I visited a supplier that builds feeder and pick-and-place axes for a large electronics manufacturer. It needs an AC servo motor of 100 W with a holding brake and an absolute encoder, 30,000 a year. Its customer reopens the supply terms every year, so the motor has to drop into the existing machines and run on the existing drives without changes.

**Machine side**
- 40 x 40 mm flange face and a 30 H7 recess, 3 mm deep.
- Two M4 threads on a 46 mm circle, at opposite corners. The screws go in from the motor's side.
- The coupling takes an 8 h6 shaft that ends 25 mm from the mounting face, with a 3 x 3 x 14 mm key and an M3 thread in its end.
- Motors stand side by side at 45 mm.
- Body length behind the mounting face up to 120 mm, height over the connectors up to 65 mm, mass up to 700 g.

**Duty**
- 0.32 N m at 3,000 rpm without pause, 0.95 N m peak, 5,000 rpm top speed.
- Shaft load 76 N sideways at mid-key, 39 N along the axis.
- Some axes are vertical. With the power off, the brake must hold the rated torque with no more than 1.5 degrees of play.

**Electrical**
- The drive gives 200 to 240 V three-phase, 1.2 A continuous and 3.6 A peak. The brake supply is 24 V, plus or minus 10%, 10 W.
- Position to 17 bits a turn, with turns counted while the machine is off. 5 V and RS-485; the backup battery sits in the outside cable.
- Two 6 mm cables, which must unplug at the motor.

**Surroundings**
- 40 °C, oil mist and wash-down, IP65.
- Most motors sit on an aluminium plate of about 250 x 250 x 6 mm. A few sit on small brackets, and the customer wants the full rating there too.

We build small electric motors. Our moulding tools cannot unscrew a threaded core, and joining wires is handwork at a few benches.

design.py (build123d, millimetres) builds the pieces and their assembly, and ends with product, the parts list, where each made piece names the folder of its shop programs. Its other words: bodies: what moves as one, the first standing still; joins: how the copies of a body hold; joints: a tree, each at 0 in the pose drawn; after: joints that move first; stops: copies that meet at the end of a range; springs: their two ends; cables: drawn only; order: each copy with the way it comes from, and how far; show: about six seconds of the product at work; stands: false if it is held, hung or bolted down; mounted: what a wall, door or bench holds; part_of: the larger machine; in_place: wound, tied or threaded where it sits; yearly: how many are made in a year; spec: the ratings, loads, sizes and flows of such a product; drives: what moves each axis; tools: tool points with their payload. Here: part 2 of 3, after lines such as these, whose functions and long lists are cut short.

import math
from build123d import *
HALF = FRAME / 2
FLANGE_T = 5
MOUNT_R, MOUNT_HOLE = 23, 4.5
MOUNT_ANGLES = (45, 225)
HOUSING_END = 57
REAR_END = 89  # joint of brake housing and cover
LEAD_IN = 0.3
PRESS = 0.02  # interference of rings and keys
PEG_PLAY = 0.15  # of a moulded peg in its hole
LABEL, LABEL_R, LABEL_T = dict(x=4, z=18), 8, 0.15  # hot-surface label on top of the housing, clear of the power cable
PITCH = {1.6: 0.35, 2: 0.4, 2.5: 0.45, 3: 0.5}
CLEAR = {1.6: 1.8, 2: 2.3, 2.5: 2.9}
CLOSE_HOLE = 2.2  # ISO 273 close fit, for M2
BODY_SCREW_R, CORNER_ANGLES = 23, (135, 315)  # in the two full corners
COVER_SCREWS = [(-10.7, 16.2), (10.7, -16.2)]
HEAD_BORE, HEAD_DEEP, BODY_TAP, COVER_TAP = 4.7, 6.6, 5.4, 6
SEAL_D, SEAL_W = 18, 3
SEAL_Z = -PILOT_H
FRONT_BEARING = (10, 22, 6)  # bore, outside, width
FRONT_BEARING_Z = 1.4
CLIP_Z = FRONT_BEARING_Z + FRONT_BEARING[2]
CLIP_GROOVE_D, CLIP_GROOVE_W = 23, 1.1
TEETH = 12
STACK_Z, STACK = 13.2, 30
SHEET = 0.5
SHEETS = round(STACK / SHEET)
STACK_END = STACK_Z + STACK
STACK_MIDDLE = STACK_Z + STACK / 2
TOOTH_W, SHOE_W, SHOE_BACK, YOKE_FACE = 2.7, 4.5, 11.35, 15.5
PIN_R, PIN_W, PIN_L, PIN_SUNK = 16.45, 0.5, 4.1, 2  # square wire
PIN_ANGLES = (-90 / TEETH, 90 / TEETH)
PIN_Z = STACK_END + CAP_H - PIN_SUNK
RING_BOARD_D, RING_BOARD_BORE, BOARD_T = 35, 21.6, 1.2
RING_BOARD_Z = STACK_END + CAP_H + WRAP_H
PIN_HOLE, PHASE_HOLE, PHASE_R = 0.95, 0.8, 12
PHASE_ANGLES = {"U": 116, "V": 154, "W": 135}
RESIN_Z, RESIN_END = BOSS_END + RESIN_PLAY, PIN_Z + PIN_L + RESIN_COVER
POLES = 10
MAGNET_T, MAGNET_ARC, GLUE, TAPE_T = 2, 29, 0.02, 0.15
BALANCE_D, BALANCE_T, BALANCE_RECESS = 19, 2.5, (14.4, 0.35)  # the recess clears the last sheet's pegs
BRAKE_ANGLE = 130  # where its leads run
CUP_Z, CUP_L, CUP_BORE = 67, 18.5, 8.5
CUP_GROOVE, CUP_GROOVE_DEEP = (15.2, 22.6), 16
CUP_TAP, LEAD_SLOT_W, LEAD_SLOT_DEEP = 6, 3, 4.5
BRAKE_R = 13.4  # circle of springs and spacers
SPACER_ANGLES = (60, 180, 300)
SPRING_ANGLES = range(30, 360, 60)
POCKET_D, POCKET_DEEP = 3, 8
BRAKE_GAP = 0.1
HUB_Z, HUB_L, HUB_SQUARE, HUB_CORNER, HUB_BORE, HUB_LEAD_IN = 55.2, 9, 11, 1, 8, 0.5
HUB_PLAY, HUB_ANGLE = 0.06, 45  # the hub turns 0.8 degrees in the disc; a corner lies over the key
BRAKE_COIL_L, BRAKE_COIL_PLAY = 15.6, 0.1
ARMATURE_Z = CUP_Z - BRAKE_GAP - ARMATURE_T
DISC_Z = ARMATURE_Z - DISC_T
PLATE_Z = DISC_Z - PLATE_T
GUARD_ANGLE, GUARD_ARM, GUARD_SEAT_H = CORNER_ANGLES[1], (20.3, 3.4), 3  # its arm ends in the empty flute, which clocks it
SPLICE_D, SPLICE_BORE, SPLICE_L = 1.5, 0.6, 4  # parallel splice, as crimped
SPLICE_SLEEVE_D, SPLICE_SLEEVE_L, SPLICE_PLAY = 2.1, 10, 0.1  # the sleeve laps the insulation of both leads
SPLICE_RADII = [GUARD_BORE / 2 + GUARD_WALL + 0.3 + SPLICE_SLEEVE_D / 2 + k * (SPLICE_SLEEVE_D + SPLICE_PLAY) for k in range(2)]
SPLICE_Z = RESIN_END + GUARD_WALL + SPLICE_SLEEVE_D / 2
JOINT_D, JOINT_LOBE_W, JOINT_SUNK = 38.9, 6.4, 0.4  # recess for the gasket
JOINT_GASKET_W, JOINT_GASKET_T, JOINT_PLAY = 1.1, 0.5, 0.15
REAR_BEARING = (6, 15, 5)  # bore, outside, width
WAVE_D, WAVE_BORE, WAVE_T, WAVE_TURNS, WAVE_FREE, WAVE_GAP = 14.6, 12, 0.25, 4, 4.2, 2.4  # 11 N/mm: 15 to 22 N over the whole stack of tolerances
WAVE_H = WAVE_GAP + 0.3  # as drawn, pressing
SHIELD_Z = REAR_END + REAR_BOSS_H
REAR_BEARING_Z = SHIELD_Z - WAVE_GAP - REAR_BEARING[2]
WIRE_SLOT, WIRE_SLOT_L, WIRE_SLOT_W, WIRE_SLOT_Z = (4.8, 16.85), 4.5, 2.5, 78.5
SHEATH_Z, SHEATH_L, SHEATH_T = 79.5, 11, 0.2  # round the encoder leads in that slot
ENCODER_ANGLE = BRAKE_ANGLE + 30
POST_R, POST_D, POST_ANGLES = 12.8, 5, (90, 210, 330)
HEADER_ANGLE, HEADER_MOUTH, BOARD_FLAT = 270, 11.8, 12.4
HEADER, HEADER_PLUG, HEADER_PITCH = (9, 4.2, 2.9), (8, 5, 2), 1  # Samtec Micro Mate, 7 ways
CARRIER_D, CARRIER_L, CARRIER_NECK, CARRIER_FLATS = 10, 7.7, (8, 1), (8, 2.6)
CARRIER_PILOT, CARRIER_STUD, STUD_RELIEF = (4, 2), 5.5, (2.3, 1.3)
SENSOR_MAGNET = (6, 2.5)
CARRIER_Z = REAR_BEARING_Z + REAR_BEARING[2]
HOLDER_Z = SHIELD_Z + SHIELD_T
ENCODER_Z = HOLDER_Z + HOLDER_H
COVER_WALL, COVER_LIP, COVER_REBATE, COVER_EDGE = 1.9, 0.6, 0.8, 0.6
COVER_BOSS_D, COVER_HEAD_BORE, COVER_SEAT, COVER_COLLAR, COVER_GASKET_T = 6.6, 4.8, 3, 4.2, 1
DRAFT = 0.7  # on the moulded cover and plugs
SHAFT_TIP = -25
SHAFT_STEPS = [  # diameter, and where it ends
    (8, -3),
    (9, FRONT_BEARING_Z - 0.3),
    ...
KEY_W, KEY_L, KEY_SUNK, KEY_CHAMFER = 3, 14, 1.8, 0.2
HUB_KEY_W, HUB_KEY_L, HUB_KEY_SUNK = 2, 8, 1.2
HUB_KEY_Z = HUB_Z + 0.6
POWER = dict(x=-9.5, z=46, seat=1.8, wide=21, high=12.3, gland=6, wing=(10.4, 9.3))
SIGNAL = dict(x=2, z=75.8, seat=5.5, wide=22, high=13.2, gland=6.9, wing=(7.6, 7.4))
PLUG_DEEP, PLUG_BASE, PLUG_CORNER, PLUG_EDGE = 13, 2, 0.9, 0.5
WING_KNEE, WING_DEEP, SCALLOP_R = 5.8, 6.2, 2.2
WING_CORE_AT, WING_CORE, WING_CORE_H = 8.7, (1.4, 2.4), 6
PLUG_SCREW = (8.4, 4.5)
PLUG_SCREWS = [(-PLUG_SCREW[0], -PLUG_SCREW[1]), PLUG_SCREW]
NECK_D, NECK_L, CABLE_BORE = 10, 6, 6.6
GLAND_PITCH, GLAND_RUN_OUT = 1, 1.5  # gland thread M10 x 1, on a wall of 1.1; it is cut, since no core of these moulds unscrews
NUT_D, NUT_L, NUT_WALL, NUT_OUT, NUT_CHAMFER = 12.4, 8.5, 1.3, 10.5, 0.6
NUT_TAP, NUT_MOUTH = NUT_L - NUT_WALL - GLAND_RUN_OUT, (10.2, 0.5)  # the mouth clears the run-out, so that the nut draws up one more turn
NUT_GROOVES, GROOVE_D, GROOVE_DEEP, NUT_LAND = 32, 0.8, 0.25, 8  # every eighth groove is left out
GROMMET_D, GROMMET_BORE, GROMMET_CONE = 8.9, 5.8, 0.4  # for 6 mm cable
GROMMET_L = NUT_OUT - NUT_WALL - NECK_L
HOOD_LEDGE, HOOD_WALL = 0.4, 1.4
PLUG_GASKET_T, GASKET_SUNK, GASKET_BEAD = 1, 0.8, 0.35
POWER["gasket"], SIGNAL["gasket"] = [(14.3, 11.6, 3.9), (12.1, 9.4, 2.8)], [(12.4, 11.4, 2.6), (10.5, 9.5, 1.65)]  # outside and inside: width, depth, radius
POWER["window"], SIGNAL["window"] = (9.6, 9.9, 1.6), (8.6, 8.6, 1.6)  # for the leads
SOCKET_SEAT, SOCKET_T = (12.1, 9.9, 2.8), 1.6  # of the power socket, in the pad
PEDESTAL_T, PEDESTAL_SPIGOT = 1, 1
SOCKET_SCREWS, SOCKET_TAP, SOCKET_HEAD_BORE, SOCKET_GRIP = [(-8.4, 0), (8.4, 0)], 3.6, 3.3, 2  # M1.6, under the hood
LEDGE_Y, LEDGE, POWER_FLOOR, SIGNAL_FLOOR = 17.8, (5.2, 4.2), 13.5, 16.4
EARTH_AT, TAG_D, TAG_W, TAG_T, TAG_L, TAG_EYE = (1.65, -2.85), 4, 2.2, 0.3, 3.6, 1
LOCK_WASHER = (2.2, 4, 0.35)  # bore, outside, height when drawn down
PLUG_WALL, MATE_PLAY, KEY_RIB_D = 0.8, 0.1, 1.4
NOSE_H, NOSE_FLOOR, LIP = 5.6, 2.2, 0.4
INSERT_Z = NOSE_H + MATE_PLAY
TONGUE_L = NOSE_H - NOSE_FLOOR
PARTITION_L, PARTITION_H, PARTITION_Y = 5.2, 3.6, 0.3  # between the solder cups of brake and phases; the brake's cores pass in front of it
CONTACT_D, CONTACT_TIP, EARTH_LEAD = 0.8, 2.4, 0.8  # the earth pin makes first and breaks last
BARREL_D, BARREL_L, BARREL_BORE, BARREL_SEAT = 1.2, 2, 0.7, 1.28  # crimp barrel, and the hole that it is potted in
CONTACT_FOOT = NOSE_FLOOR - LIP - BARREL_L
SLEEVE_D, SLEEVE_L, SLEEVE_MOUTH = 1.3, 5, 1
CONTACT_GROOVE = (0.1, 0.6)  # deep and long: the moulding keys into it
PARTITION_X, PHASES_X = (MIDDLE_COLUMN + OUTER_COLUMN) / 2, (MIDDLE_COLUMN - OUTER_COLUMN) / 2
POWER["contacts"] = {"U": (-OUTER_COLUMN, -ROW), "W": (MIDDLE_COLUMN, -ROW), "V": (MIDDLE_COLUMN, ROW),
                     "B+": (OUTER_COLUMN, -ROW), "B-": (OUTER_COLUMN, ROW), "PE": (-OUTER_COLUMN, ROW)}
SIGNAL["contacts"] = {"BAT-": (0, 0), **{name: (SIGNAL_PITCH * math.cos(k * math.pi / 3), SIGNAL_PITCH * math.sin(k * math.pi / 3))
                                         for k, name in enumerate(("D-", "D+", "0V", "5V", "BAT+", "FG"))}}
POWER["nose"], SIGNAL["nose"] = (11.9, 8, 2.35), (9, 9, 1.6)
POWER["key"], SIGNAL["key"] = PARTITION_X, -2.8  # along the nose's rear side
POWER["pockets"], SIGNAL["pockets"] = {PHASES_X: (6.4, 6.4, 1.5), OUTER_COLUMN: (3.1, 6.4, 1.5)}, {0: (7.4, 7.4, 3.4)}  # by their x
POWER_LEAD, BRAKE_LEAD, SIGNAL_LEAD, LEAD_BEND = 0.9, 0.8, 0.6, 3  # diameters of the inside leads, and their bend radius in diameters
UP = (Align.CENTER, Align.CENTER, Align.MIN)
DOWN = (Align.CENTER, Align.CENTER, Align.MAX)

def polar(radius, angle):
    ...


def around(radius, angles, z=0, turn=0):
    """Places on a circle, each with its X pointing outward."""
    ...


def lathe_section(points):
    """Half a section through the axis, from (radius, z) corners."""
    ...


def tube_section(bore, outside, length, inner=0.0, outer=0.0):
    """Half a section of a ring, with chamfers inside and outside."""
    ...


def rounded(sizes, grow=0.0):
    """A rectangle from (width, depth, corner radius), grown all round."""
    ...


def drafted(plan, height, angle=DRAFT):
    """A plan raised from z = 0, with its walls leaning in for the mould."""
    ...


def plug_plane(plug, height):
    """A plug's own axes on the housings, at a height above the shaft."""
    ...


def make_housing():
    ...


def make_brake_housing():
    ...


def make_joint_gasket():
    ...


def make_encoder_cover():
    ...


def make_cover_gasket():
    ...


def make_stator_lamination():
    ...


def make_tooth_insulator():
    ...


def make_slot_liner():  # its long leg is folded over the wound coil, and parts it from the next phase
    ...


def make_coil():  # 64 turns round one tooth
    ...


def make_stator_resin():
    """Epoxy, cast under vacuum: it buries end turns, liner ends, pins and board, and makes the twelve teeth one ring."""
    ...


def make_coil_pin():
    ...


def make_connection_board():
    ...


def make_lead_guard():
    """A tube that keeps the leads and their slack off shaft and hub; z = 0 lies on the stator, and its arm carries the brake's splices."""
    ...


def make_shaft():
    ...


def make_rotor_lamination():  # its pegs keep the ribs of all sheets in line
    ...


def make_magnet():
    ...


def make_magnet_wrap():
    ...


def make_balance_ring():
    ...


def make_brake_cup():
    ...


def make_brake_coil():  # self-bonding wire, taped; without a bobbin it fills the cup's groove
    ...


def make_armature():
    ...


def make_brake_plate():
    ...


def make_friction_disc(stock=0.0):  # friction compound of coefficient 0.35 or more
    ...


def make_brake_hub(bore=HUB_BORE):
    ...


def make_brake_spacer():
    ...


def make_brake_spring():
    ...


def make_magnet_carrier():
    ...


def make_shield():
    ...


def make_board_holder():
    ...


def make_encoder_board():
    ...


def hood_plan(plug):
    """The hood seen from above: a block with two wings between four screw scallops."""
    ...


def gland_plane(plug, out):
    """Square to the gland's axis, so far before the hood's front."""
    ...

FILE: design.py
def nose_outline(plug, grow=0.0):
    """A socket's nose, with the groove for its hood's key."""
    with BuildSketch() as outline:
        add(rounded(plug["nose"], grow))
        with Locations((plug["key"], plug["nose"][1] / 2)):
            Circle(KEY_RIB_D / 2 - grow, mode=Mode.SUBTRACT)
    return outline.sketch


def hood_room(plug):
    """Inside of a hood: the gasket's recess, the keyed mouth up to the insert's ledge, and the room for the wires."""
    with BuildPart() as room:
        extrude(rounded(plug["gasket"][0], MATE_PLAY), amount=GASKET_SUNK)
        add(drafted(nose_outline(plug, MATE_PLAY), INSERT_Z + PLUG_WALL))
        add(drafted(nose_outline(plug, MATE_PLAY - HOOD_LEDGE), plug["high"] - HOOD_WALL))
    return room.part


def hood(plug):
    foot, top = plug["wing"]
    high = plug["high"]
    with BuildPart() as shell:
        add(drafted(hood_plan(plug), high))
        with BuildSketch(Plane.XZ):  # the wings lean in above their knee
            Polygon((0, 0), (foot + 1, 0), (foot + 1, WING_KNEE), (foot, WING_KNEE), (top, high), (0, high), align=None)
            mirror(about=Plane.YZ)
        extrude(amount=PLUG_DEEP, both=True, mode=Mode.INTERSECT)
        fillet(shell.faces().sort_by(Axis.Z)[-1].edges(), PLUG_EDGE)
        with BuildSketch():
            RectangleRounded(plug["wide"], PLUG_DEEP, PLUG_CORNER)
        extrude(amount=PLUG_BASE)
        with Locations(gland_plane(plug, NECK_L)):
            Cylinder(NECK_D / 2, NECK_L + 1, align=DOWN)
        with BuildSketch(gland_plane(plug, NECK_L)):
            Circle(CABLE_BORE / 2)
        extrude(amount=-NECK_L - PLUG_DEEP / 3, taper=DRAFT, mode=Mode.SUBTRACT)
        with Locations(gland_plane(plug, NECK_L)):  # seat of the grommet
            Cone(CABLE_BORE / 2 - GROMMET_CONE, CABLE_BORE / 2 + GROMMET_CONE, 2 * GROMMET_CONE, align=DOWN, mode=Mode.SUBTRACT)
        add(hood_room(plug), mode=Mode.SUBTRACT)
        if foot > PLUG_SCREW[0]:
            with BuildSketch(), GridLocations(2 * WING_CORE_AT, 0, 2, 1):  # cored wings
                RectangleRounded(*WING_CORE, 0.6)
            extrude(amount=WING_CORE_H, taper=1, mode=Mode.SUBTRACT)
        with GridLocations(2 * PLUG_SCREW[0], 2 * PLUG_SCREW[1], 2, 2):
            Cylinder(CLEAR[2] / 2, PLUG_BASE, align=UP, mode=Mode.SUBTRACT)
    return shell.part


def make_power_hood():
    return hood(POWER)


def make_signal_hood():
    return hood(SIGNAL)


def make_gland_nut(bore=NECK_D):
    """From its open end at z = 0 to its face."""
    grooves = [360 * k / NUT_GROOVES for k in range(NUT_GROOVES) if k % NUT_LAND]
    with BuildPart() as nut:
        Cone(NUT_D / 2, NUT_D / 2 - NUT_L * math.tan(math.radians(DRAFT)), NUT_L, align=UP)
        chamfer(nut.edges().sort_by(Axis.Z)[-1], NUT_CHAMFER)
        with BuildSketch(), Locations(*around(NUT_D / 2 + GROOVE_D / 2 - GROOVE_DEEP, grooves)):
            Circle(GROOVE_D / 2)
        extrude(amount=NUT_L, taper=-DRAFT, mode=Mode.SUBTRACT)
        Cylinder((NECK_D - GLAND_PITCH) / 2, NUT_L - NUT_WALL, align=UP, mode=Mode.SUBTRACT)
        Cylinder(bore / 2, NUT_TAP, align=UP, mode=Mode.SUBTRACT)
        Cylinder(NUT_MOUTH[0] / 2, NUT_MOUTH[1], align=UP, mode=Mode.SUBTRACT)
        with Locations((0, 0, NUT_L)):
            CounterSinkHole(CABLE_BORE / 2, CABLE_BORE / 2 + 0.2, NUT_L, 90)
    return nut.part


def make_grommet():  # it fills the nut, which squeezes it against the neck's end and onto the cable
    bore, nose, rim = GROMMET_BORE / 2, CABLE_BORE / 2, GROMMET_D / 2
    with BuildPart() as grommet:
        revolve(lathe_section([(bore, -GROMMET_CONE), (nose, -GROMMET_CONE), (nose + GROMMET_CONE, 0), (rim, 0), (rim, GROMMET_L - 0.2), (rim - 0.2, GROMMET_L), (bore, GROMMET_L)]), Axis.Z)
    return grommet.part


def plug_gasket(plug):
    outside, inside = plug["gasket"]
    with BuildPart() as gasket:
        with BuildSketch():
            RectangleRounded(*outside)
            RectangleRounded(*inside, mode=Mode.SUBTRACT)
        extrude(amount=PLUG_GASKET_T)
        fillet(gasket.edges().filter_by(Plane.XY), GASKET_BEAD)
    return gasket.part


def make_plug_gasket():
    return plug_gasket(SIGNAL)


def make_power_gasket():
    return plug_gasket(POWER)


def sleeve_body():
    """A socket contact's outside, with its keying groove."""
    deep, long = CONTACT_GROOVE
    r, low, high = SLEEVE_D / 2, (SLEEVE_L - long) / 2, (SLEEVE_L + long) / 2
    with BuildPart() as body:
        revolve(lathe_section([(0, 0), (r, 0), (r, low), (r - deep, low), (r - deep, high), (r, high), (r, SLEEVE_L), (0, SLEEVE_L)]), Axis.Z)
    return body.part


def insert(plug):
    """The carrier in a hood, moulded round its contacts: a plate on z = 0 with a tongue for each pocket. The contacts lie behind lips, out of a finger's reach."""
    lean = INSERT_Z * math.tan(math.radians(DRAFT))
    with BuildPart() as carrier:
        extrude(nose_outline(plug, MATE_PLAY - lean - PEG_PLAY / 2), amount=PLUG_WALL, dir=(0, 0, 1))
        for x, pocket in plug["pockets"].items():
            extrude(Pos(x, 0) * rounded(pocket, -MATE_PLAY), amount=-TONGUE_L, taper=DRAFT)
        chamfer([e for face in carrier.faces().group_by(Axis.Z)[0] for e in face.edges()], LEAD_IN)
        with Locations((0, 0, -TONGUE_L)), Locations(*plug["contacts"].values()):
            Cone(SLEEVE_MOUTH / 2 + LEAD_IN, SLEEVE_MOUTH / 2, LIP, align=UP, mode=Mode.SUBTRACT)
            with Locations((0, 0, LIP)):
                add(sleeve_body(), mode=Mode.SUBTRACT)
    return carrier.part


def make_power_insert():
    with BuildPart() as carrier:
        add(insert(POWER))
        with BuildSketch(Plane.XY.offset(PLUG_WALL)), Locations((PHASES_X, 0)):  # ribs between the solder cups of phases and earth
            Rectangle(PLUG_WALL, PARTITION_L)
            Rectangle(2 * (PARTITION_X - PHASES_X) - 2 * PLUG_WALL, PLUG_WALL)
        extrude(amount=PLUG_WALL)
        with BuildSketch(Plane.XY.offset(PLUG_WALL)), Locations((PARTITION_X, PARTITION_Y)):
            Rectangle(PLUG_WALL + 0.1, PARTITION_L)
        extrude(amount=PARTITION_H, taper=DRAFT)
    return carrier.part


def make_signal_insert():
    return insert(SIGNAL)


def socket_nose(plug, under):
    """What enters the hood, above z = 0, on a base so thick. The pins are pushed in from below, up to a lip, and stand in pockets deeper than they are long."""
    with BuildPart() as nose:
        add(drafted(nose_outline(plug), NOSE_H))
        chamfer(nose.faces().sort_by(Axis.Z)[-1].edges(), LEAD_IN)
        for x, pocket in plug["pockets"].items():
            extrude(Pos(x, 0, NOSE_H) * rounded(pocket), amount=-TONGUE_L, taper=DRAFT, mode=Mode.SUBTRACT)
        extrude(rounded(plug["nose"]), amount=-under)
        with Locations((0, 0, NOSE_FLOOR - LIP)), Locations(*plug["contacts"].values()):
            Cylinder(BARREL_SEAT / 2, NOSE_FLOOR - LIP + under, align=DOWN, mode=Mode.SUBTRACT)
            Cylinder(SLEEVE_MOUTH / 2, LIP, align=UP, mode=Mode.SUBTRACT)
    return nose.part


def make_power_socket():
    with BuildPart() as socket:
        with BuildSketch():
            add(rounded(SOCKET_SEAT, -MATE_PLAY))
            add(rounded(POWER["nose"], -LEAD_IN), mode=Mode.SUBTRACT)
        extrude(amount=-SOCKET_T)
        add(socket_nose(POWER, SOCKET_T))
    return socket.part


def make_signal_socket():
    """The pedestal under the encoder plug; its top face is z = 0. A spigot locates it in the window, and two screws of its own hold it."""
    foot = Plane.XY.offset(-SIGNAL["seat"])
    room = rounded(SIGNAL["window"], -MATE_PLAY - PLUG_WALL)
    with BuildPart() as socket:
        with BuildSketch(foot):
            RectangleRounded(SIGNAL["wide"], PLUG_DEEP, PLUG_CORNER)
        extrude(amount=SIGNAL["seat"], taper=DRAFT)
        with BuildSketch(foot):  # the gasket's groove
            add(rounded(SIGNAL["gasket"][0], MATE_PLAY))
            add(rounded(SIGNAL["window"], -MATE_PLAY), mode=Mode.SUBTRACT)
        extrude(amount=GASKET_SUNK, mode=Mode.SUBTRACT)
        extrude(foot * rounded(SIGNAL["window"], -MATE_PLAY), amount=-PEDESTAL_SPIGOT)
        chamfer(socket.faces().sort_by(Axis.Z)[0].edges(), LEAD_IN)
        extrude(foot.offset(-PEDESTAL_SPIGOT) * room, amount=PEDESTAL_SPIGOT + SIGNAL["seat"] - PEDESTAL_T, taper=1, mode=Mode.SUBTRACT)  # room for the leads
        with Locations(*SIGNAL["contacts"].values()):
            Cylinder(BARREL_SEAT / 2, PEDESTAL_T, align=DOWN, mode=Mode.SUBTRACT)
        add(socket_nose(SIGNAL, PEDESTAL_T))
        with BuildSketch(foot), GridLocations(2 * PLUG_SCREW[0], 2 * PLUG_SCREW[1], 2, 2):
            Circle(CLEAR[2] / 2 + 0.05)
        extrude(amount=SIGNAL["seat"], taper=DRAFT, mode=Mode.SUBTRACT)
        with Locations(*SOCKET_SCREWS):
            Cylinder(CLEAR[1.6] / 2, SIGNAL["seat"], align=DOWN, mode=Mode.SUBTRACT)
        with BuildSketch(foot.offset(SOCKET_GRIP)), Locations(*SOCKET_SCREWS):
            Circle(SOCKET_HEAD_BORE / 2)
        extrude(amount=SIGNAL["seat"] - SOCKET_GRIP, taper=-DRAFT, mode=Mode.SUBTRACT)
    return socket.part


def make_earth_tag():
    with BuildPart() as tag:
        with BuildSketch() as flat:
            Circle(TAG_D / 2)
            with Locations((TAG_L / 2, 0)):
                SlotCenterToCenter(TAG_L, TAG_W)
            fillet([v for v in flat.vertices() if 0 < v.X < TAG_D / 2], TAG_T)
            Circle(CLOSE_HOLE / 2, mode=Mode.SUBTRACT)
            with Locations((TAG_L, 0)):
                Circle(TAG_EYE / 2, mode=Mode.SUBTRACT)
        extrude(amount=TAG_T)
    return tag.part


# ---------------------------------------------------------------- bought parts
def make_cap_screw(d, length):
    """ISO 4762; M4 with the low head of DIN 7984."""
    head, high, key = {1.6: (3, 1.6, 1.5), 2: (3.8, 2, 1.5), 2.5: (4.5, 2.5, 2), 4: (7, 2.8, 2.5)}[d]
    with BuildPart() as screw:
        Cylinder(head / 2, high, align=UP)
        chamfer(screw.edges().sort_by(Axis.Z)[-1], d / 12)
        Cylinder(d / 2, length, align=DOWN)
        chamfer(screw.edges().sort_by(Axis.Z)[0], d / 12)
        with BuildSketch(Plane.XY.offset(high)):
            RegularPolygon(key / 2, 6, major_radius=False)
        extrude(amount=-0.55 * d, mode=Mode.SUBTRACT)
    return screw.part


def make_pan_screw(length):
    """ISO 7045, M2."""
    with BuildPart() as screw:
        Cylinder(2, 1.6, align=UP)
        fillet(screw.edges().sort_by(Axis.Z)[-1], 0.9)
        Cylinder(1, length, align=DOWN)
        chamfer(screw.edges().sort_by(Axis.Z)[0], 0.2)
        with BuildSketch(Plane.XY.offset(1.6)):
            Rectangle(2, 0.5)
            Rectangle(0.5, 2)
        extrude(amount=-0.95, mode=Mode.SUBTRACT)
    return screw.part


def make_bearing_ring(sizes, outer):  # the outer one with balls and shields
    bore, outside, width = sizes
    land = bore + 0.32 * (outside - bore)
    with BuildPart() as ring:
        revolve(tube_section(land + 0.5, outside, width, outer=0.3) if outer else tube_section(bore, land, width, inner=0.2), Axis.Z)
    return ring.part


def make_circlip():  # DIN 472, 22 x 1
    outer, lug, back, hole, gap = CLIP_GROOVE_D / 2, 4.2, 2.5, 2, 5.1
    reach, across = outer - lug + hole, gap / 2 + hole
    turn = math.asin(across / reach)
    with BuildPart() as ring:
        with BuildSketch() as flat:
            Circle(outer + back)
            with Locations((0, -0.2 * back)):
                Circle(outer - 0.8 * back, mode=Mode.SUBTRACT)
            with Locations(Rotation(0, 0, math.degrees(turn))), Locations((-gap / 4, -outer)):
                Rectangle(2 * hole + gap / 2, 2 * lug)
            mirror(about=Plane.YZ)
            Circle(outer, mode=Mode.INTERSECT)
            Rectangle(gap, 2 * outer, align=(Align.CENTER, Align.MAX), mode=Mode.SUBTRACT)
            fillet(flat.vertices(), 0.2 * back)
            with Locations(*[(side * across, -reach * math.cos(turn)) for side in (-1, 1)]):
                Circle(hole / 2, mode=Mode.SUBTRACT)
        extrude(amount=1)
    return ring.part


def make_wave_washer():  # crest to crest, drawn higher than its gap, so that it presses
    rise = (WAVE_H - (WAVE_TURNS + 1) * WAVE_T / 2) / WAVE_TURNS
    step = rise + WAVE_T / 2
    rims = [Edge.make_spline([(*polar(d / 2, a), rise / 2 * (1 + math.cos(math.radians(3 * a)))) for a in range(0, 360, 10)], periodic=True) for d in (WAVE_BORE, WAVE_D)]
    with BuildPart() as washer:
        for k in range(WAVE_TURNS):
            extrude(Location((0, 0, k * step), (0, 0, 60 * k)) * Face.make_surface_from_curves(*rims), amount=WAVE_T, dir=(0, 0, 1))
    return washer.part


def make_earth_washer():
    with BuildPart() as washer:
        revolve(tube_section(*LOCK_WASHER), Axis.Z)
    return washer.part


def make_shaft_seal():
    rim, lip = SEAL_D / 2 + 0.1, SHAFT_STEPS[1][0] / 2 - 0.15
    with BuildPart() as seal:
        revolve(lathe_section([
            (rim, 0.2), (rim, SEAL_W), (7.6, SEAL_W), (7.6, 1.7), (6, 1.7), (5.4, 2.6), (lip, 2.3), (lip, 2), (4.9, 1.2), (lip + 0.1, 0.6), (4.9, 0.3),
            (5.9, 0.3), (6.2, 0.8), (7, 0.8), (7.3, 0), (rim - 0.2, 0)]), Axis.Z)
    return seal.part


def make_shaft_key():
    """DIN 6885 AB: square at z = 0, round at the rear, lying on y = 0."""
    with BuildPart() as key:
        with BuildSketch(Plane.XZ):
            SlotOverall(KEY_L, KEY_W, rotation=90, align=(Align.MIN, Align.CENTER))
            Rectangle(KEY_W, KEY_L / 2, align=(Align.CENTER, Align.MIN))
        extrude(amount=-KEY_W)
        chamfer(key.faces().sort_by(Axis.Y)[0].edges() + key.faces().sort_by(Axis.Y)[-1].edges(), KEY_CHAMFER)
    return key.part


def make_hub_key():  # DIN 6885 A
    with BuildPart() as key:
        with BuildSketch():
            SlotOverall(HUB_KEY_L, HUB_KEY_W)
        extrude(amount=HUB_KEY_W)
        chamfer(key.faces().sort_by(Axis.Z)[0].edges() + key.faces().sort_by(Axis.Z)[-1].edges(), KEY_CHAMFER)
    return key.part


def make_sensor_magnet():
    with BuildPart() as magnet:
        Cylinder(SENSOR_MAGNET[0] / 2, SENSOR_MAGNET[1], align=UP)
        chamfer(magnet.edges().filter_by(GeomType.CIRCLE), 0.15)
    return magnet.part


def crimp_pin(tip):
    """From the mouth of its crimp barrel, which has a groove for the potting to key into."""
    bore, barrel, pin, end = BARREL_BORE / 2, BARREL_D / 2, CONTACT_D / 2, BARREL_L + LIP + tip
    deep, long = CONTACT_GROOVE
    low, high = (BARREL_L - long) / 2, (BARREL_L + long) / 2
    with BuildPart() as contact:
        revolve(lathe_section([(bore, 0), (barrel, 0), (barrel, low), (barrel - deep, low), (barrel - deep, high), (barrel, high), (barrel, BARREL_L), (pin, BARREL_L),
                               (pin, end - LEAD_IN), (pin - 0.2, end), (0, end), (0, BARREL_L - LEAD_IN), (bore, BARREL_L - LEAD_IN)]), Axis.Z)
    return contact.part


def make_pin_contact():
    return crimp_pin(CONTACT_TIP)


def make_earth_contact():
    return crimp_pin(CONTACT_TIP + EARTH_LEAD)

def make_socket_contact():  # with its solder cup above the insert
    with BuildPart() as sleeve:
        add(sleeve_body())
        with Locations(Rot(180, 0, 0)):
            CounterSinkHole(CONTACT_D / 2, SLEEVE_MOUTH / 2, SLEEVE_L, 90)
    return sleeve.part


def make_lead_sheath():
    with BuildPart() as sheath:
        with BuildSketch():
            SlotOverall(WIRE_SLOT_L - 2 * GLUE, WIRE_SLOT_W - 2 * GLUE)
            SlotOverall(WIRE_SLOT_L - 2 * SHEATH_T, WIRE_SLOT_W - 2 * SHEATH_T, mode=Mode.SUBTRACT)
        extrude(amount=SHEATH_L)
    return sheath.part


def make_board_header():  # its mouth is x = 0 and faces +X
    wide, deep, high = HEADER
    with BuildPart() as header:
        Box(deep, wide, high, align=(Align.MAX, Align.CENTER, Align.MIN))
        with Locations((0, 0, high / 2)):
            Box(deep - 1, HEADER_PLUG[0], HEADER_PLUG[2], align=(Align.MAX, Align.CENTER, Align.CENTER), mode=Mode.SUBTRACT)
        with Locations((0, HEADER_PITCH, high / 2)):  # keyway
            Box(deep - 1, 0.6, high / 2 - 0.2, align=(Align.MAX, Align.CENTER, Align.MIN), mode=Mode.SUBTRACT)
    return header.part


def make_lead_plug():  # its nose is x = 0
    wide, deep, high = HEADER_PLUG
    with BuildPart() as plug:
        Box(deep, wide + PRESS, high, align=(Align.MIN, Align.CENTER, Align.CENTER))
        with Locations((deep, 0)):  # grip
            Box(1, HEADER[0], high + 0.6, align=(Align.MAX, Align.CENTER, Align.CENTER))
        with Locations((0, HEADER_PITCH)):  # key
            Box(deep, 0.5, HEADER[2] / 2 - 0.25, align=(Align.MIN, Align.CENTER, Align.MIN))
    return plug.part


def make_brake_splice():  # the bared ends of two leads lie side by side in it
    with BuildPart() as splice:
        with BuildSketch():
            Circle(SPLICE_D / 2)
            Circle(SPLICE_BORE / 2, mode=Mode.SUBTRACT)
        extrude(amount=SPLICE_L / 2, both=True)
    return splice.part


def make_splice_sleeve():
    with BuildPart() as sleeve:
        with BuildSketch():
            Circle(SPLICE_SLEEVE_D / 2)
            Circle(SPLICE_D / 2 + GLUE, mode=Mode.SUBTRACT)
        extrude(amount=SPLICE_SLEEVE_L / 2, both=True)
    return sleeve.part


def make_warning_label():  # a triangle, printed with the hot-surface sign
    with BuildPart() as label:
        with BuildSketch() as sign:
            Polygon(*[polar(LABEL_R, a) for a in (90, 210, 330)], align=None)
            fillet(sign.vertices(), 1)
        extrude(amount=LABEL_T, dir=(0, 0, 1))
    return label.part


# ---------------------------------------------------------------- places
MOTOR = Plane((0, 0, HALF), x_dir=(-1, 0, 0), z_dir=(0, 1, 0)).location
FLIP = Rot(180, 0, 0)
TOOTH_ANGLES = [360 * k / TEETH for k in range(TEETH)]
POWER_SEAT = MOTOR * plug_plane(POWER, HALF + POWER["seat"]).location
SIGNAL_SEAT = MOTOR * plug_plane(SIGNAL, HALF + SIGNAL["seat"]).location
PLUGS = [(POWER_SEAT, POWER), (SIGNAL_SEAT, SIGNAL)]
PINS = [(seat * Pos(x, y, CONTACT_FOOT), name) for seat, plug in PLUGS for name, (x, y) in plug["contacts"].items()]
EARTH = POWER_SEAT * Pos(*EARTH_AT, LEDGE_Y - HALF - POWER["seat"]) * Rot(0, 0, 90)


def on_axis(z, angle=0, radius=0):
    return MOTOR * Rot(0, 0, angle) * Pos(radius, 0, z)


HEADER_AT = on_axis(ENCODER_Z + BOARD_T, ENCODER_ANGLE + HEADER_ANGLE, HEADER_MOUTH)
LEAD_PLUG_AT = HEADER_AT * Pos(1 - HEADER[1], 0, HEADER[2] / 2)
SPLICES = [on_axis(SPLICE_Z, GUARD_ANGLE, radius) * Rot(-90, 0, 0) for radius in SPLICE_RADII]

if __name__ == "__main__":
    stator_lamination, rotor_lamination = make_stator_lamination(), make_rotor_lamination()
    insulator, liner, coil, coil_pin = make_tooth_insulator(), make_slot_liner(), make_coil(), make_coil_pin()
    magnet, balance_ring, spring, spacer = make_magnet(), make_balance_ring(), make_brake_spring(), make_brake_spacer()
    gland_nut, grommet, signal_gasket = make_gland_nut(), make_grommet(), make_plug_gasket()
    pin_contact, socket_contact = make_pin_contact(), make_socket_contact()
    squeezed = Pos(0, 0, (GASKET_SUNK - PLUG_GASKET_T) / 2)
    assembly = Compound(children=[
        MOTOR * make_housing(),  # Housing-1
        MOTOR * make_brake_housing(),  # Brake housing-1
        MOTOR * plug_plane(LABEL, HALF).location * make_warning_label(),  # Warning label-1
        on_axis(REAR_END) * make_encoder_cover(),  # Encoder cover-1
        on_axis(REAR_END - (COVER_GASKET_T - COVER_REBATE) / 2) * make_cover_gasket(),  # Cover gasket-1
        on_axis(HOUSING_END - (JOINT_GASKET_T + JOINT_SUNK) / 2) * make_joint_gasket(),  # Joint gasket-1
        on_axis(SEAL_Z) * make_shaft_seal(),  # Shaft seal-1
        on_axis(FRONT_BEARING_Z) * make_bearing_ring(FRONT_BEARING, True),  # Front bearing outer ring-1
        on_axis(FRONT_BEARING_Z) * make_bearing_ring(FRONT_BEARING, False),  # Front bearing inner ring-1
        on_axis(CLIP_Z) * make_circlip(),  # Circlip-1
        on_axis(REAR_BEARING_Z) * make_bearing_ring(REAR_BEARING, True),  # Rear bearing outer ring-1
        on_axis(REAR_BEARING_Z) * make_bearing_ring(REAR_BEARING, False),  # Rear bearing inner ring-1
        on_axis(CARRIER_Z - (WAVE_H - WAVE_GAP) / 2) * make_wave_washer(),  # Wave washer-1
        *[on_axis(STACK_Z + k * SHEET, a) * stator_lamination for a in TOOTH_ANGLES for k in range(SHEETS)],  # Stator lamination
        *[place * insulator for a in TOOTH_ANGLES for place in (on_axis(STACK_Z, a) * FLIP, on_axis(STACK_END, a))],  # Tooth insulator
        *[on_axis(STACK_MIDDLE, a) * Rot(turn, 0, 0) * Pos(SHOE_BACK, TOOTH_W / 2) * liner for a in TOOTH_ANGLES for turn in (0, 180)],  # Slot liner
        *[on_axis(STACK_MIDDLE, a) * coil for a in TOOTH_ANGLES],  # Coil
        *[on_axis(PIN_Z, a + b, PIN_R) * coil_pin for a in TOOTH_ANGLES for b in PIN_ANGLES],  # Coil pin
        on_axis(RING_BOARD_Z) * make_connection_board(),  # Connection board-1
        MOTOR * make_stator_resin(),  # Stator resin-1
        on_axis(RESIN_END, GUARD_ANGLE) * make_lead_guard(),  # Lead guard-1
        *[place * make_brake_splice() for place in SPLICES],  # Brake splice
        *[place * make_splice_sleeve() for place in SPLICES],  # Splice sleeve
        MOTOR * make_shaft(),  # Shaft-1
        on_axis(SHAFT_TIP) * Pos(0, SHAFT_STEPS[0][0] / 2 - KEY_SUNK) * make_shaft_key(),  # Shaft key-1
        *[on_axis(STACK_Z + k * SHEET) * rotor_lamination for k in range(SHEETS)],  # Rotor lamination
        *[on_axis(STACK_Z, 360 * k / POLES) * magnet for k in range(POLES)],  # Magnet
        on_axis(STACK_Z) * make_magnet_wrap(),  # Magnet wrap-1
        *[place * balance_ring for place in (on_axis(STACK_Z - BALANCE_T), on_axis(STACK_END + BALANCE_T) * FLIP)],  # Balance ring
        MOTOR * Plane((0, HUB_BORE / 2 - HUB_KEY_SUNK, HUB_KEY_Z + HUB_KEY_L / 2), x_dir=(0, 0, 1), z_dir=(0, 1, 0)).location * make_hub_key(),  # Hub key-1
        on_axis(HUB_Z) * make_brake_hub(),  # Brake hub-1
        on_axis(DISC_Z, HUB_ANGLE) * make_friction_disc(),  # Friction disc-1
        on_axis(CUP_Z, BRAKE_ANGLE) * make_brake_cup(),  # Brake cup-1
        on_axis(CUP_Z + CUP_GROOVE_DEEP - BRAKE_COIL_L) * make_brake_coil(),  # Brake coil-1
        on_axis(ARMATURE_Z, BRAKE_ANGLE) * make_armature(),  # Armature-1
        on_axis(PLATE_Z, BRAKE_ANGLE) * make_brake_plate(),  # Brake plate-1
        *[on_axis(CUP_Z - BRAKE_GAP, BRAKE_ANGLE + a, BRAKE_R) * spring for a in SPRING_ANGLES],  # Brake spring
        *[on_axis(DISC_Z, BRAKE_ANGLE + a, BRAKE_R) * spacer for a in SPACER_ANGLES],  # Brake spacer
        *[on_axis(PLATE_Z, BRAKE_ANGLE + a, BRAKE_R) * FLIP * make_cap_screw(2, 12) for a in SPACER_ANGLES],  # Plate screw
        *[on_axis(REAR_END, BRAKE_ANGLE + a, BRAKE_R) * make_cap_screw(2, 8) for a in SPACER_ANGLES],  # Brake screw
        on_axis(CARRIER_Z) * make_magnet_carrier(),  # Magnet carrier-1
        on_axis(CARRIER_Z + CARRIER_L - SENSOR_MAGNET[1]) * make_sensor_magnet(),  # Encoder magnet-1
        on_axis(SHIELD_Z, ENCODER_ANGLE) * make_shield(),  # Shield-1
        on_axis(HOLDER_Z, ENCODER_ANGLE) * make_board_holder(),  # Board holder-1
        on_axis(ENCODER_Z, ENCODER_ANGLE) * make_encoder_board(),  # Encoder board-1
        *[on_axis(ENCODER_Z + BOARD_T, ENCODER_ANGLE + a, POST_R) * make_cap_screw(2, 14) for a in POST_ANGLES],  # Board screw
        HEADER_AT * make_board_header(),  # Board header-1
        LEAD_PLUG_AT * make_lead_plug(),  # Lead plug-1
        MOTOR * Pos(*WIRE_SLOT, SHEATH_Z) * make_lead_sheath(),  # Lead sheath-1
        *[on_axis(REAR_END - HEAD_DEEP, a, BODY_SCREW_R) * make_cap_screw(2.5, 30) for a in CORNER_ANGLES],  # Body screw
        *[MOTOR * Pos(x, y, REAR_END + COVER_SEAT) * make_cap_screw(2.5, 8) for x, y in COVER_SCREWS],  # Cover screw
        *[on_axis(FLANGE_T, a, MOUNT_R) * make_cap_screw(4, 10) for a in MOUNT_ANGLES],  # Mounting screw
        EARTH * make_earth_tag(),  # Earth tag-1
        EARTH * Pos(0, 0, TAG_T) * make_earth_washer(),  # Earth washer-1
        EARTH * Pos(0, 0, TAG_T + LOCK_WASHER[2]) * make_pan_screw(3),  # Earth screw-1
        POWER_SEAT * make_power_socket(),  # Power socket-1
        SIGNAL_SEAT * make_signal_socket(),  # Signal socket-1
        *[SIGNAL_SEAT * Pos(x, y, SOCKET_GRIP - SIGNAL["seat"]) * make_cap_screw(1.6, 5) for x, y in SOCKET_SCREWS],  # Socket screw
        POWER_SEAT * make_power_hood(),  # Power hood-1
        SIGNAL_SEAT * make_signal_hood(),  # Signal hood-1
        POWER_SEAT * Pos(0, 0, INSERT_Z) * make_power_insert(),  # Power insert-1
        SIGNAL_SEAT * Pos(0, 0, INSERT_Z) * make_signal_insert(),  # Signal insert-1
        *[place * pin_contact for place, name in PINS if name != "PE"],  # Pin contact
        *[place * make_earth_contact() for place, name in PINS if name == "PE"],  # Earth contact
        *[place * Pos(0, 0, INSERT_Z - TONGUE_L + LIP - CONTACT_FOOT) * socket_contact for place, _ in PINS],  # Socket contact
        POWER_SEAT * squeezed * make_power_gasket(),  # Power gasket-1
        *[seat * squeezed * signal_gasket for seat in (SIGNAL_SEAT, SIGNAL_SEAT * Pos(0, 0, -SIGNAL["seat"]))],  # Plug gasket
        *[seat * gland_plane(plug, NECK_L).location * grommet for seat, plug in PLUGS],  # Grommet
        *[seat * gland_plane(plug, NUT_OUT - NUT_L).location * Rot(0, 0, 45) * gland_nut for seat, plug in PLUGS],  # Gland nut
        *[POWER_SEAT * Pos(x, y, PLUG_BASE) * make_pan_screw(4) for x, y in PLUG_SCREWS],  # Power plug screw
        *[SIGNAL_SEAT * Pos(x, y, PLUG_BASE) * make_pan_screw(10) for x, y in PLUG_SCREWS],  # Signal plug screw
    ])


# ---------------------------------------------------------------- product
def copies(piece, count, first=1):
    return [f"{piece}-{k}" for k in range(first, first + count)]


def point(place, x=0.0, y=0.0, z=0.0):
    return [round(v, 3) for v in (place * Pos(x, y, z)).position]


def through(place, at, way):
    """A point of a lead, and its direction there."""
    return ["frame", point(place, *at), [round(v, 3) for v in (Vector(point(place, *way)) - Vector(point(place))).normalized()]]


def lead(d, colour, *corners):
    """A lead from end to end, in the housings' axes, bent round its corners."""
    points, radius = [Vector(c) for c in corners], LEAD_BEND * d
    ways = [(b - a).normalized() for a, b in zip(points, points[1:])]
    run = [through(MOTOR, points[0], ways[0])]
    for corner, a, b in zip(points[1:], ways, ways[1:]):
        half = math.radians(a.get_angle(b)) / 2
        middle = corner + (b - a).normalized() * radius * (1 / math.cos(half) - 1)
        run += [through(MOTOR, corner - a * radius * math.tan(half), a), through(MOTOR, middle, a + b), through(MOTOR, corner + b * radius * math.tan(half), b)]
    return {"d": d, "finish": f"{colour} plastic", "through": [*run, through(MOTOR, points[-1], ways[-1])]}


def on_housings(place, x=0.0, y=0.0, z=0.0):
    return (MOTOR.inverse() * place * Pos(x, y, z)).position


def barrel(plug, name):
    """Where a lead leaves its pin."""
    return plug_plane(plug, HALF + plug["seat"]).from_local_coords((*plug["contacts"][name], CONTACT_FOOT))


def phase_lead(name, colour, *corners):
    """Down through the window, round the stator's rim, and forward through the resin into the connection board."""
    pad = polar(PHASE_R, PHASE_ANGLES[name])
    return lead(POWER_LEAD, colour, barrel(POWER, name), *corners, (*pad, corners[-1][2]), (*pad, RING_BOARD_Z + BOARD_T))


def brake_leads(name, side, splice, *corners):
    """From the power socket round the guard to its splice, and from there on round the same way to the notches of plate and armature."""
    pole, notch, clear = side * SLACK_PITCH / 2, on_axis(0, BRAKE_ANGLE), SPLICE_SLEEVE_L / 2 + SLACK_BEND
    z, run, inward = SLACK_Z + pole, CUP_GROOVE[1] / 2 + 2.6, CUP_Z + LEAD_SLOT_DEEP - 1
    ring = lambda radius, angles, level: [(*polar(radius, angle), level) for angle in angles]
    return [
        lead(BRAKE_LEAD, "yellow", barrel(POWER, name), *corners, *ring(SLACK_R, SLACK_ANGLES[0], z), on_housings(splice, z=-clear), on_housings(splice, z=-SPLICE_L / 2)),
        lead(BRAKE_LEAD, "yellow", on_housings(splice, z=SPLICE_L / 2), on_housings(splice, z=clear), *ring(SLACK_R, SLACK_ANGLES[1], z + SLACK_RISE),
             on_housings(notch, run, -pole, z + SLACK_RISE), on_housings(notch, run, -pole, inward), on_housings(notch, CUP_GROOVE[1] / 2 - BRAKE_COIL_PLAY, -pole, inward))]


def signal_lead(name, way, colour):
    """way: its place in the lead plug, from -3 to 3; in the sheath the leads lie in two layers."""
    x, y = WIRE_SLOT[0] - 0.45 * way, WIRE_SLOT[1] + 0.6 * (way % 2) - 0.15
    pin, plug, out = barrel(SIGNAL, name), way * HEADER_PITCH, HEADER_PLUG[1] + 3
    down = [(pin.X, HALF + 3, pin.Z), (x, y, (SIGNAL["z"] + pin.Z) / 2 + 1)] if way > -3 else [(pin.X, HALF - 0.8, pin.Z), (x - 0.25, y, WIRE_SLOT_Z - 0.5)]
    return lead(SIGNAL_LEAD, colour, pin, *down, (x, y, SHIELD_Z),
                on_housings(LEAD_PLUG_AT, out, plug, -3), on_housings(LEAD_PLUG_AT, out, plug), on_housings(LEAD_PLUG_AT, HEADER_PLUG[1], plug))


def made(folder, material, finish, **more):
    return {"folder": folder, "material": material, "finish": finish, **more}


def bought(name, material, finish, grams, **more):
    return {"bought": name, "material": material, "finish": finish, "grams": grams, **more}


def thread(male, d, pitch, start, end):
    return {"male": male, "d": d, "pitch": pitch, "from": list(start), "to": list(end)}


def gland_thread(plug):
    return [thread(True, NECK_D, GLAND_PITCH, gland_plane(plug, NECK_L).origin, gland_plane(plug, GLAND_RUN_OUT).origin)]


def put(names, way, travel):
    return {"put": [names] if isinstance(names, str) else names, "from": list(way), "travel": travel}


def radial(angle):
    x, y = polar(1, angle)
    return [round(-x, 6), 0, round(y, 6)]


def stack(tooth):
    return copies("Stator lamination", SHEETS, tooth * SHEETS + 1)


def pair(piece, tooth):
    return copies(piece, 2, 2 * tooth + 1)


def pack(name, sheets):
    # The die stacks and locks the sheets as it blanks them, and delivers the finished pack
    return {"group": name, "steps": [{"put": sheets[:1]}, *[put(sheet, REAR, 2) for sheet in sheets[1:]]]}


def wound_tooth(k):
    front, rear = pair("Tooth insulator", k)
    return {"group": f"tooth {k + 1}", "steps": [
        {"put": [f"@pack {k + 1}"]}, put(front, FRONT, 6), put(rear, REAR, 6),
        *[put(name, radial(TOOTH_ANGLES[k] + side), 8) for name, side in zip(pair("Slot liner", k), (90, -90))],
        put(pair("Coil pin", k), REAR, 6),
        {"put": [f"Coil-{k + 1}"], "in_place": "wound"}]}


def plug_steps(kind, k, gasket):
    # The pins are crimped onto their leads, pushed home and potted. The sleeves stand in the mould, and their insert is moulded round them
    return [
        {"group": f"{kind} socket", "steps": [{"put": [f"{kind} socket-1"]}, put(SOCKET_PINS[kind], BELOW, 14)]},
        {"group": f"{kind} insert", "steps": [{"put": [f"{kind} insert-1"]}, put(INSERT_SLEEVES[kind], TOP, 10)]},
        {"group": f"{kind} plug", "steps": [
            {"put": [f"{kind} hood-1"]}, put(f"@{kind} insert", BELOW, 12), put(gasket, BELOW, 4),
            put(f"Grommet-{k}", FRONT, 6), put(f"Gland nut-{k}", FRONT, 10)]}]


FRONT, REAR, TOP, BELOW = (0, -1, 0), (0, 1, 0), (0, 0, 1), (0, 0, -1)
ROTOR_STACK = copies("Rotor lamination", SHEETS)
POWER_WAYS, SIGNAL_WAYS = len(POWER["contacts"]), len(SIGNAL["contacts"])
SOCKET_PINS = {"Power": [*copies("Pin contact", POWER_WAYS - 1), "Earth contact-1"], "Signal": copies("Pin contact", SIGNAL_WAYS, POWER_WAYS)}
INSERT_SLEEVES = {"Power": copies("Socket contact", POWER_WAYS), "Signal": copies("Socket contact", SIGNAL_WAYS, POWER_WAYS + 1)}
SLACK_R, SLACK_RISE, SLACK_ANGLES = 13.5, 1.8, [(200, 245), (25, 65, 105)]  # the brake's leads round the guard
SLACK_Z, SLACK_PITCH, SLACK_BEND = SPLICE_Z + SLACK_RISE, 1.25, 2  # their level and spacing, and the room for a bend beyond each sleeve
PLUG_BLACK, CASE_GREY = "#343436 plastic", "#7c7d80"
RATED_TORQUE, PEAK_TORQUE, TOP_SPEED = 0.32, 0.95, 5000  # N m, N m, rpm

product = {
    "name": "AC servo motor, 40 mm frame, 100 W, with brake and absolute encoder",
    "yearly": 30000,
    "pieces": {
        "Housing": made("housing", "aluminium A380", "bright aluminium"),
        "Brake housing": made("brake_housing", "aluminium A380", f"{CASE_GREY} paint"),
        "Encoder cover": made("encoder_cover", "PBT-GF30 V0", f"{CASE_GREY} plastic"),
        "Joint gasket": made("joint_gasket", "rubber FKM", "black rubber"),
        "Cover gasket": made("cover_gasket", "rubber FKM", "black rubber"),
        "Stator lamination": made("stator_lamination", "electrical steel M400-50A", "steel"),
        "Tooth insulator": made("tooth_insulator", "PBT-GF30 V0", "#e8e0c8 plastic"),
        "Coil pin": made("coil_pin", "brass C260", "tin"),
        "Connection board": made("connection_board", "FR4", "green"),
        "Shaft": made("shaft", "steel C45", "bright steel"),
        "Rotor lamination": made("rotor_lamination", "electrical steel M400-50A", "steel"),
        "Balance ring": made("balance_ring", "brass C360", "brass"),
        "Brake hub": made("brake_hub", "sintered steel", "steel"),
        "Friction disc": made("friction_disc", "bakelite", "#6b4030 plastic"),
        "Brake cup": made("brake_cup", "sintered steel", "blackened steel"),
        "Lead guard": made("lead_guard", "PBT-GF30 V0", "black plastic"),
        "Armature": made("armature", "steel DC01", "zinc steel"),
        "Brake plate": made("brake_plate", "steel DC01", "zinc steel"),
        "Brake spring": made("brake_spring", "spring steel", "steel"),
        "Brake spacer": made("brake_spacer", "stainless steel 303", "stainless steel"),
        "Magnet carrier": made("magnet_carrier", "brass C360", "brass", threads=[thread(True, 3, PITCH[3], (0, 0, -CARRIER_PILOT[1] - CARRIER_STUD), (0, 0, -CARRIER_PILOT[1] - STUD_RELIEF[1]))]),
        "Shield": made("shield", "steel DC01", "zinc steel"),
        "Board holder": made("board_holder", "PBT-GF30 V0", "black plastic"),
        "Encoder board": made("encoder_board", "FR4", "green"),
        "Power socket": made("power_socket", "PBT-GF30 V0", PLUG_BLACK),
        "Signal socket": made("signal_socket", "PBT-GF30 V0", PLUG_BLACK),
        "Power insert": made("power_insert", "PBT-GF30 V0", PLUG_BLACK),
        "Signal insert": made("signal_insert", "PBT-GF30 V0", PLUG_BLACK),
        "Power hood": made("power_hood", "PA6-GF30 V0", PLUG_BLACK, threads=gland_thread(POWER)),
        "Signal hood": made("signal_hood", "PA6-GF30 V0", PLUG_BLACK, threads=gland_thread(SIGNAL)),
        "Gland nut": made("gland_nut", "PA6-GF30 V0", PLUG_BLACK, threads=[thread(False, NECK_D, GLAND_PITCH, (0, 0, NUT_MOUTH[1]), (0, 0, NUT_TAP))]),
        "Grommet": made("grommet", "rubber FKM", "black rubber"),
        "Plug gasket": made("plug_gasket", "rubber FKM", "black rubber"),
        "Power gasket": made("power_gasket", "rubber FKM", "black rubber"),
        "Earth tag": made("earth_tag", "brass C260", "tin"),
        "Coil": bought("enamelled copper wire 0.28 mm, grade 2, class H: stator winding, 64 turns, 1.35 ohm", "copper", "copper", 2.7),
        "Brake coil": bought("self-bonding enamelled copper wire 0.16 mm, class H, taped: brake winding, 1550 turns, 79 ohm, 24 V 7 W", "copper", "copper", 16.5),
        "Slot liner": bought("pre-creased wrap-over slot liner, DMD polyester laminate 0.15 mm, class F", "PET", "white plastic", 0.075),
        "Stator resin": bought("filled epoxy potting resin, class F, 20 kV/mm, cast under vacuum", "epoxy resin", "black plastic", 4.8),
        "Magnet": bought("arc magnet NdFeB N42SH, R10 x R8 x 30, 29 deg, nickel-plated", "neodymium", "nickel", 2.0),
        "Magnet wrap": bought("glass banding tape with epoxy, 0.13 mm", "glass fibre", "#d8c890 plastic", 0.4),
        "Encoder magnet": bought("disc magnet NdFeB N35SH, 6 x 2.5, magnetised across, rated 150 C", "neodymium", "nickel", 0.5),
        # Both rings of the front bearing are pressed, which takes up a normal clearance: it is of group C3
        **{f"Front bearing {ring} ring": {"bought": "ball bearing 6900-2Z/C3, 10 x 22 x 6, high-temperature grease for 150 C", "material": "steel", "finish": "bright steel"} for ring in ("outer", "inner")},
        **{f"Rear bearing {ring} ring": {"bought": "ball bearing 696-2Z, 6 x 15 x 5, high-temperature grease for 150 C", "material": "steel", "finish": "bright steel"} for ring in ("outer", "inner")},
        "Circlip": bought("bore circlip DIN 472 22 x 1, groove 23 x 1.1", "spring steel", "blackened spring steel", 1.0),
        "Wave washer": bought(f"crest-to-crest wave spring washer for bearing 696, 14.6 x 12, 4 turns, {WAVE_FREE} free, 20 N at {WAVE_GAP}", "spring steel", "bright steel", 0.4, flexible=True),
        "Shaft seal": bought("rotary shaft seal 9 x 18 x 3, with dust lip, fkm", "rubber", "black rubber", 0.9),
        "Shaft key": bought("parallel key DIN6885 AB 3 x 3 x 14, steel C45", "steel C45", "bright steel", 0.96),
        "Hub key": bought("parallel key DIN6885 A 2 x 2 x 8, steel C45", "steel C45", "bright steel", 0.24),
        "Pin contact": bought("crimp pin contact 0.8 mm, AWG 24 to 28, 5 A 300 V, gold-plated brass", "brass", "gold", 0.03),
        "Earth contact": bought("crimp pin contact 0.8 mm, long (first to make), AWG 24, 5 A 300 V, gold-plated brass", "brass", "gold", 0.03),
        "Socket contact": bought("solder-cup socket contact for 0.8 mm pin, 5 A 300 V, gold-plated bronze", "phosphor bronze", "gold", 0.04),
        "Board header": bought("Samtec Micro Mate T1M-07-GF-S-RA header, 7 ways, 1 mm pitch, keyed, gold contacts, rated 125 C", "LCP", "#e8e0c8 plastic", 0.15),
        "Lead plug": bought("Samtec Micro Mate ISS1-07 plug with gold crimp contacts, 7 ways, keyed, rated 125 C", "PA6", "white plastic", 0.1),
        "Brake splice": bought("uninsulated parallel crimp splice for 2 x AWG 26, 1.5 x 4, tinned copper, rated 150 C", "copper", "tin", 0.05),
        "Splice sleeve": bought("silicone-coated glass-fibre sleeving 1.5 x 10 mm, class H, rated 180 C", "glass fibre", "#e8e0c8 plastic", 0.025),
        "Lead sheath": bought("varnished glass-fibre sleeving 3.5 mm, class F", "glass fibre", "#e8e0c8 plastic", 0.03),
        "Warning label": bought("hot-surface warning label ISO 7010 W017, 14 mm triangle, oil-resistant polyester with acrylic adhesive, rated 150 C", "PET", "#f4c300 plastic", 0.02),
        "Mounting screw": bought("low-head socket cap screw DIN 7984 M4 x 10", "steel", "blackened steel", 1.7, hosted=True, threads=[thread(True, 4, 0.7, (0, 0, 0), (0, 0, -10))]),
        "Body screw": {"bought": "ISO4762 M2.5x30"},
        "Cover screw": {"bought": "ISO4762 M2.5x8"},
        "Plate screw": {"bought": "ISO4762 M2x12"},
        "Brake screw": {"bought": "ISO4762 M2x8"},
        "Board screw": {"bought": "ISO4762 M2x14"},
        "Socket screw": {"bought": "ISO4762 M1.6x5"},
        "Earth screw": {"bought": "ISO7045 M2x3"},
        "Earth washer": bought("serrated lock washer M2, 2.2 x 4 x 0.35", "spring steel", "zinc steel", 0.02),
        "Power plug screw": {"bought": "ISO7045 M2x4", "finish": "blackened steel"},
        "Signal plug screw": {"bought": "ISO7045 M2x10", "finish": "blackened steel"},
    },
    "bodies": {
        "frame": ["Housing-1"],
        # The friction disc also floats along its hub, by less than the brake's gap
        "rotor": ["Shaft-1", "Shaft key-1", *ROTOR_STACK, *copies("Magnet", POLES), "Magnet wrap-1", *copies("Balance ring", 2), "Hub key-1", "Brake hub-1",
                  "Friction disc-1", "Front bearing inner ring-1", "Rear bearing inner ring-1", "Magnet carrier-1", "Encoder magnet-1"],
        "armature": ["Armature-1"],
    },
    "joins": [
        # Every screw has a locking patch on its thread, which is not listed
        ["Shaft seal-1", "Housing-1", "press"],
        ["Front bearing outer ring-1", "Housing-1", "press"],
        ["Front bearing outer ring-1", "Housing-1", "glue"],  # retaining compound for 180 C, cured with the ring on its shoulder: the warm seat lets go of it
        ["Circlip-1", "Housing-1", "snap"],
        *[[name, "Shaft-1", "press"] for name in ("Front bearing inner ring-1", "Rear bearing inner ring-1", "Shaft key-1", "Hub key-1", *copies("Balance ring", 2), *ROTOR_STACK)],
        ["Brake hub-1", "Shaft-1", "glue"],  # retaining compound; the key carries the torque
        *[[name, "Magnet wrap-1", "glue"] for name in copies("Magnet", POLES)],  # each is also bonded to the whole core, between two ribs
        ["Encoder magnet-1", "Magnet carrier-1", "glue"],
        ["Magnet carrier-1", "Shaft-1", "glue"],  # retaining compound on pilot and thread, since the shaft reverses
        *[[a, b, "press"] for sheets in (*map(stack, range(TEETH)), ROTOR_STACK) for a, b in zip(sheets, sheets[1:])],  # peg in pit
        [stack(0)[SHEETS // 2], "Housing-1", "press"],
        [stack(0)[SHEETS // 2], "Housing-1", "glue"],  # retaining compound for 180 C on the whole ring: the warm housing takes up the fit
        *[[name, "Stator resin-1", "glue"] for name in (*copies("Coil", TEETH), "Connection board-1", "Lead guard-1")],
        *[[name, sheet, "glue"] for k in range(TEETH) for name, sheet in zip(pair("Tooth insulator", k), (stack(k)[0], stack(k)[-1]))],  # the stator's resin
        *[[name, f"Coil-{k + 1}", "glue"] for k in range(TEETH) for name in (*pair("Slot liner", k), *pair("Tooth insulator", k))],
        *[[name, other, how] for k in range(TEETH) for name in pair("Coil pin", k)
          for other, how in ((pair("Tooth insulator", k)[1], "press"), (f"Coil-{k + 1}", "solder"), ("Connection board-1", "solder"))],
        ["Brake coil-1", "Brake cup-1", "glue"],  # potting resin
        *[[f"Splice sleeve-{k}", other, "glue"] for k in (1, 2) for other in (f"Brake splice-{k}", "Lead guard-1")],  # neutral-cure silicone for 180 C
        ["Board header-1", "Encoder board-1", "solder"],
        ["Lead plug-1", "Board header-1", "press"],  # the connector's own friction lock, pulled by hand
        ["Lead sheath-1", "Brake housing-1", "glue"],
        ["Warning label-1", "Housing-1", "glue"],  # its own adhesive
        ["Power socket-1", "Housing-1", "glue"],  # bedded in sealant
        ["Power insert-1", "Power hood-1", "glue"],  # potted after the outside cable, which is left out, is soldered on
        ["Signal insert-1", "Signal hood-1", "glue"],
        *[[name, f"{kind} socket-1", "glue"] for kind, pins in SOCKET_PINS.items() for name in pins],  # potted from below in epoxy, which also seals them and grips the leads
        *[[name, f"{kind} insert-1", "overmould"] for kind, sleeves in INSERT_SLEEVES.items() for name in sleeves],
    ],
    "joints": [
        {"name": "shaft", "type": "hinge", "on": "frame", "moves": "rotor", "at": point(MOTOR), "axis": list(FRONT), "after": {"brake": BRAKE_GAP}},
        {"name": "brake", "type": "slide", "on": "frame", "moves": "armature", "at": point(MOTOR, z=ARMATURE_Z), "axis": list(REAR), "range": [0, BRAKE_GAP]},
    ],
    "stops": [
        {"joint": "brake", "at": 0, "between": ["Armature-1", "Friction disc-1"]},
        {"joint": "brake", "at": BRAKE_GAP, "between": ["Armature-1", "Brake cup-1"]},
    ],

    "springs": [{"copy": f"Brake spring-{k + 1}", "from": ["frame", point(on_axis(CUP_Z + POCKET_DEEP, BRAKE_ANGLE + a, BRAKE_R))],
                 "to": ["armature", point(on_axis(CUP_Z - BRAKE_GAP, BRAKE_ANGLE + a, BRAKE_R))]} for k, a in enumerate(SPRING_ANGLES)],
    # Motor, hot: 256 turns a phase give 0.33 N m at the rated 1.1 A and 0.95 N m at 3.4 A; 91 V between lines at top speed.
    # Brake: six springs of 12.2 N on two faces at 10.2 mm hold 0.52 N m at the lining's least friction of 0.35, and the rated torque down to 0.22.
    # At 120 C and 21.6 V its coil gives 305 ampere-turns and lifts these 73 N across 0.17 mm. Spacers are matched to disc and armature within 0.02.
    # The brake coil works the "brake" joint, which is switched, not driven
    "drives": [
        {"joint": "shaft", "by": ["Coil-1", "Magnet-1"], "rated": RATED_TORQUE, "peak": PEAK_TORQUE, "speed": TOP_SPEED * 6, "brake": True},
    ],
    "tools": [{"on": "Shaft-1", "at": point(MOTOR, z=SHAFT_TIP + KEY_L / 2), "payload_kg": 7.7}],
    # Rails, all from the servo drive in its cabinet, which holds the fuses, the overload trip and the brake's suppressor:
    #   U, V, W     220 V three-phase, 1.1 A rated, 3.4 A peak: power plug, red, white and black AWG 24 leads, connection board, twelve coils in star
    #   PE          power plug's long pin, green lead, hooked through the earth tag, which has its own screw and lock washer in the housing
    #   B+, B-      24 V, 0.3 A from the drive's brake relay, which its stop input opens: power plug, two yellow leads, each crimped to a lead of the brake coil in a sleeved splice
    #   5V, 0V      5 V, 60 mA: signal plug, lead plug, encoder board and its 3.3 V regulator
    #   BAT+, BAT-  3.6 V, 20 uA from the cell in the outside cable: turn counter
    #   D+, D-, FG  RS-485 to the drive's encoder input, and its screen
    # Every lead has fluoropolymer insulation for 150 C or more, and is crimped to its pin.
    # The slack that lets a socket be lifted, or the rear end be drawn off the shaft, lies outside the lead guard.
    "cables": [
        phase_lead("U", "red", (-6, 19, 44.4), (-7, 16.8, 49.8), (-6.8, 15.4, 51.1)),
        phase_lead("W", "black", (-8.9, 17.5, 44.5), (-8.6, 15.9, 50.5), (-8.5, 11.6, 51.3)),
        phase_lead("V", "white", (-9.2, 19.9, 47.8), (-10, 12.7, 51.2)),
        lead(POWER_LEAD, "green", barrel(POWER, "PE"), (-5.8, 19.5, 47.8), (-5.7, 16.7, 50), (-6.8, 11.6, 50.2), (-12, 13.2, 50.2),
             (-11.6, 15.8, 48.5), on_housings(EARTH, TAG_L, 0, TAG_T + POWER_LEAD / 2)),
        *brake_leads("B+", -1, SPLICES[0], (-13.1, 19.4, 44.6), (-12.9, 16.1, 47.1), (-12.7, 11.6, 50.5), (-12.7, 0.4, 51.7)),
        *brake_leads("B-", 1, SPLICES[1], (-13.3, 18.2, 48), (-13.7, 12.2, 49.5), (-13.5, 0.8, 52.3)),
        *[signal_lead(name, k - 3, colour) for k, (name, colour) in enumerate(
            (("5V", "red"), ("BAT+", "brown"), ("0V", "black"), ("BAT-", "grey"), ("D+", "blue"), ("FG", "green"), ("D-", "white")))],
    ],
    "order": [
        *[pack(f"pack {k + 1}", stack(k)) for k in range(TEETH)], pack("rotor core", ROTOR_STACK),
        *[wound_tooth(k) for k in range(TEETH)],
        {"group": "stator", "steps": [  # cast on a mandrel that keeps the bore round
            {"put": ["@tooth 1"]}, *[put(f"@tooth {k + 1}", REAR, 45) for k in range(1, TEETH)], put("Connection board-1", REAR, 6),
            {"put": ["Stator resin-1"], "in_place": "poured"}]},
        {"group": "rotor", "steps": [
            {"put": ["Shaft-1"]}, put("Balance ring-1", REAR, 84), put("@rotor core", REAR, 82), put("Balance ring-2", REAR, 52),
            *[put(f"Magnet-{k + 1}", radial(360 * k / POLES), 6) for k in range(POLES)], {"put": ["Magnet wrap-1"], "in_place": "wound"},
            put("Hub key-1", TOP, 10), put("Brake hub-1", REAR, 40)]},
        {"group": "brake", "steps": [  # a square mandrel centres and clocks the disc while the plate is screwed down
            {"put": ["Brake cup-1"]}, put("Brake coil-1", FRONT, 18), put(copies("Brake spring", 6), FRONT, 12), put("Armature-1", FRONT, 6),
            put(copies("Brake spacer", 3), FRONT, 8), put("Friction disc-1", FRONT, 7), put("Brake plate-1", FRONT, 6), put(copies("Plate screw", 3), FRONT, 15)]},
        {"group": "rear end", "steps": [
            {"put": ["Brake housing-1"]}, put("@brake", FRONT, 36), put(copies("Brake screw", 3), REAR, 14),
            put("Lead sheath-1", REAR, 16)]},
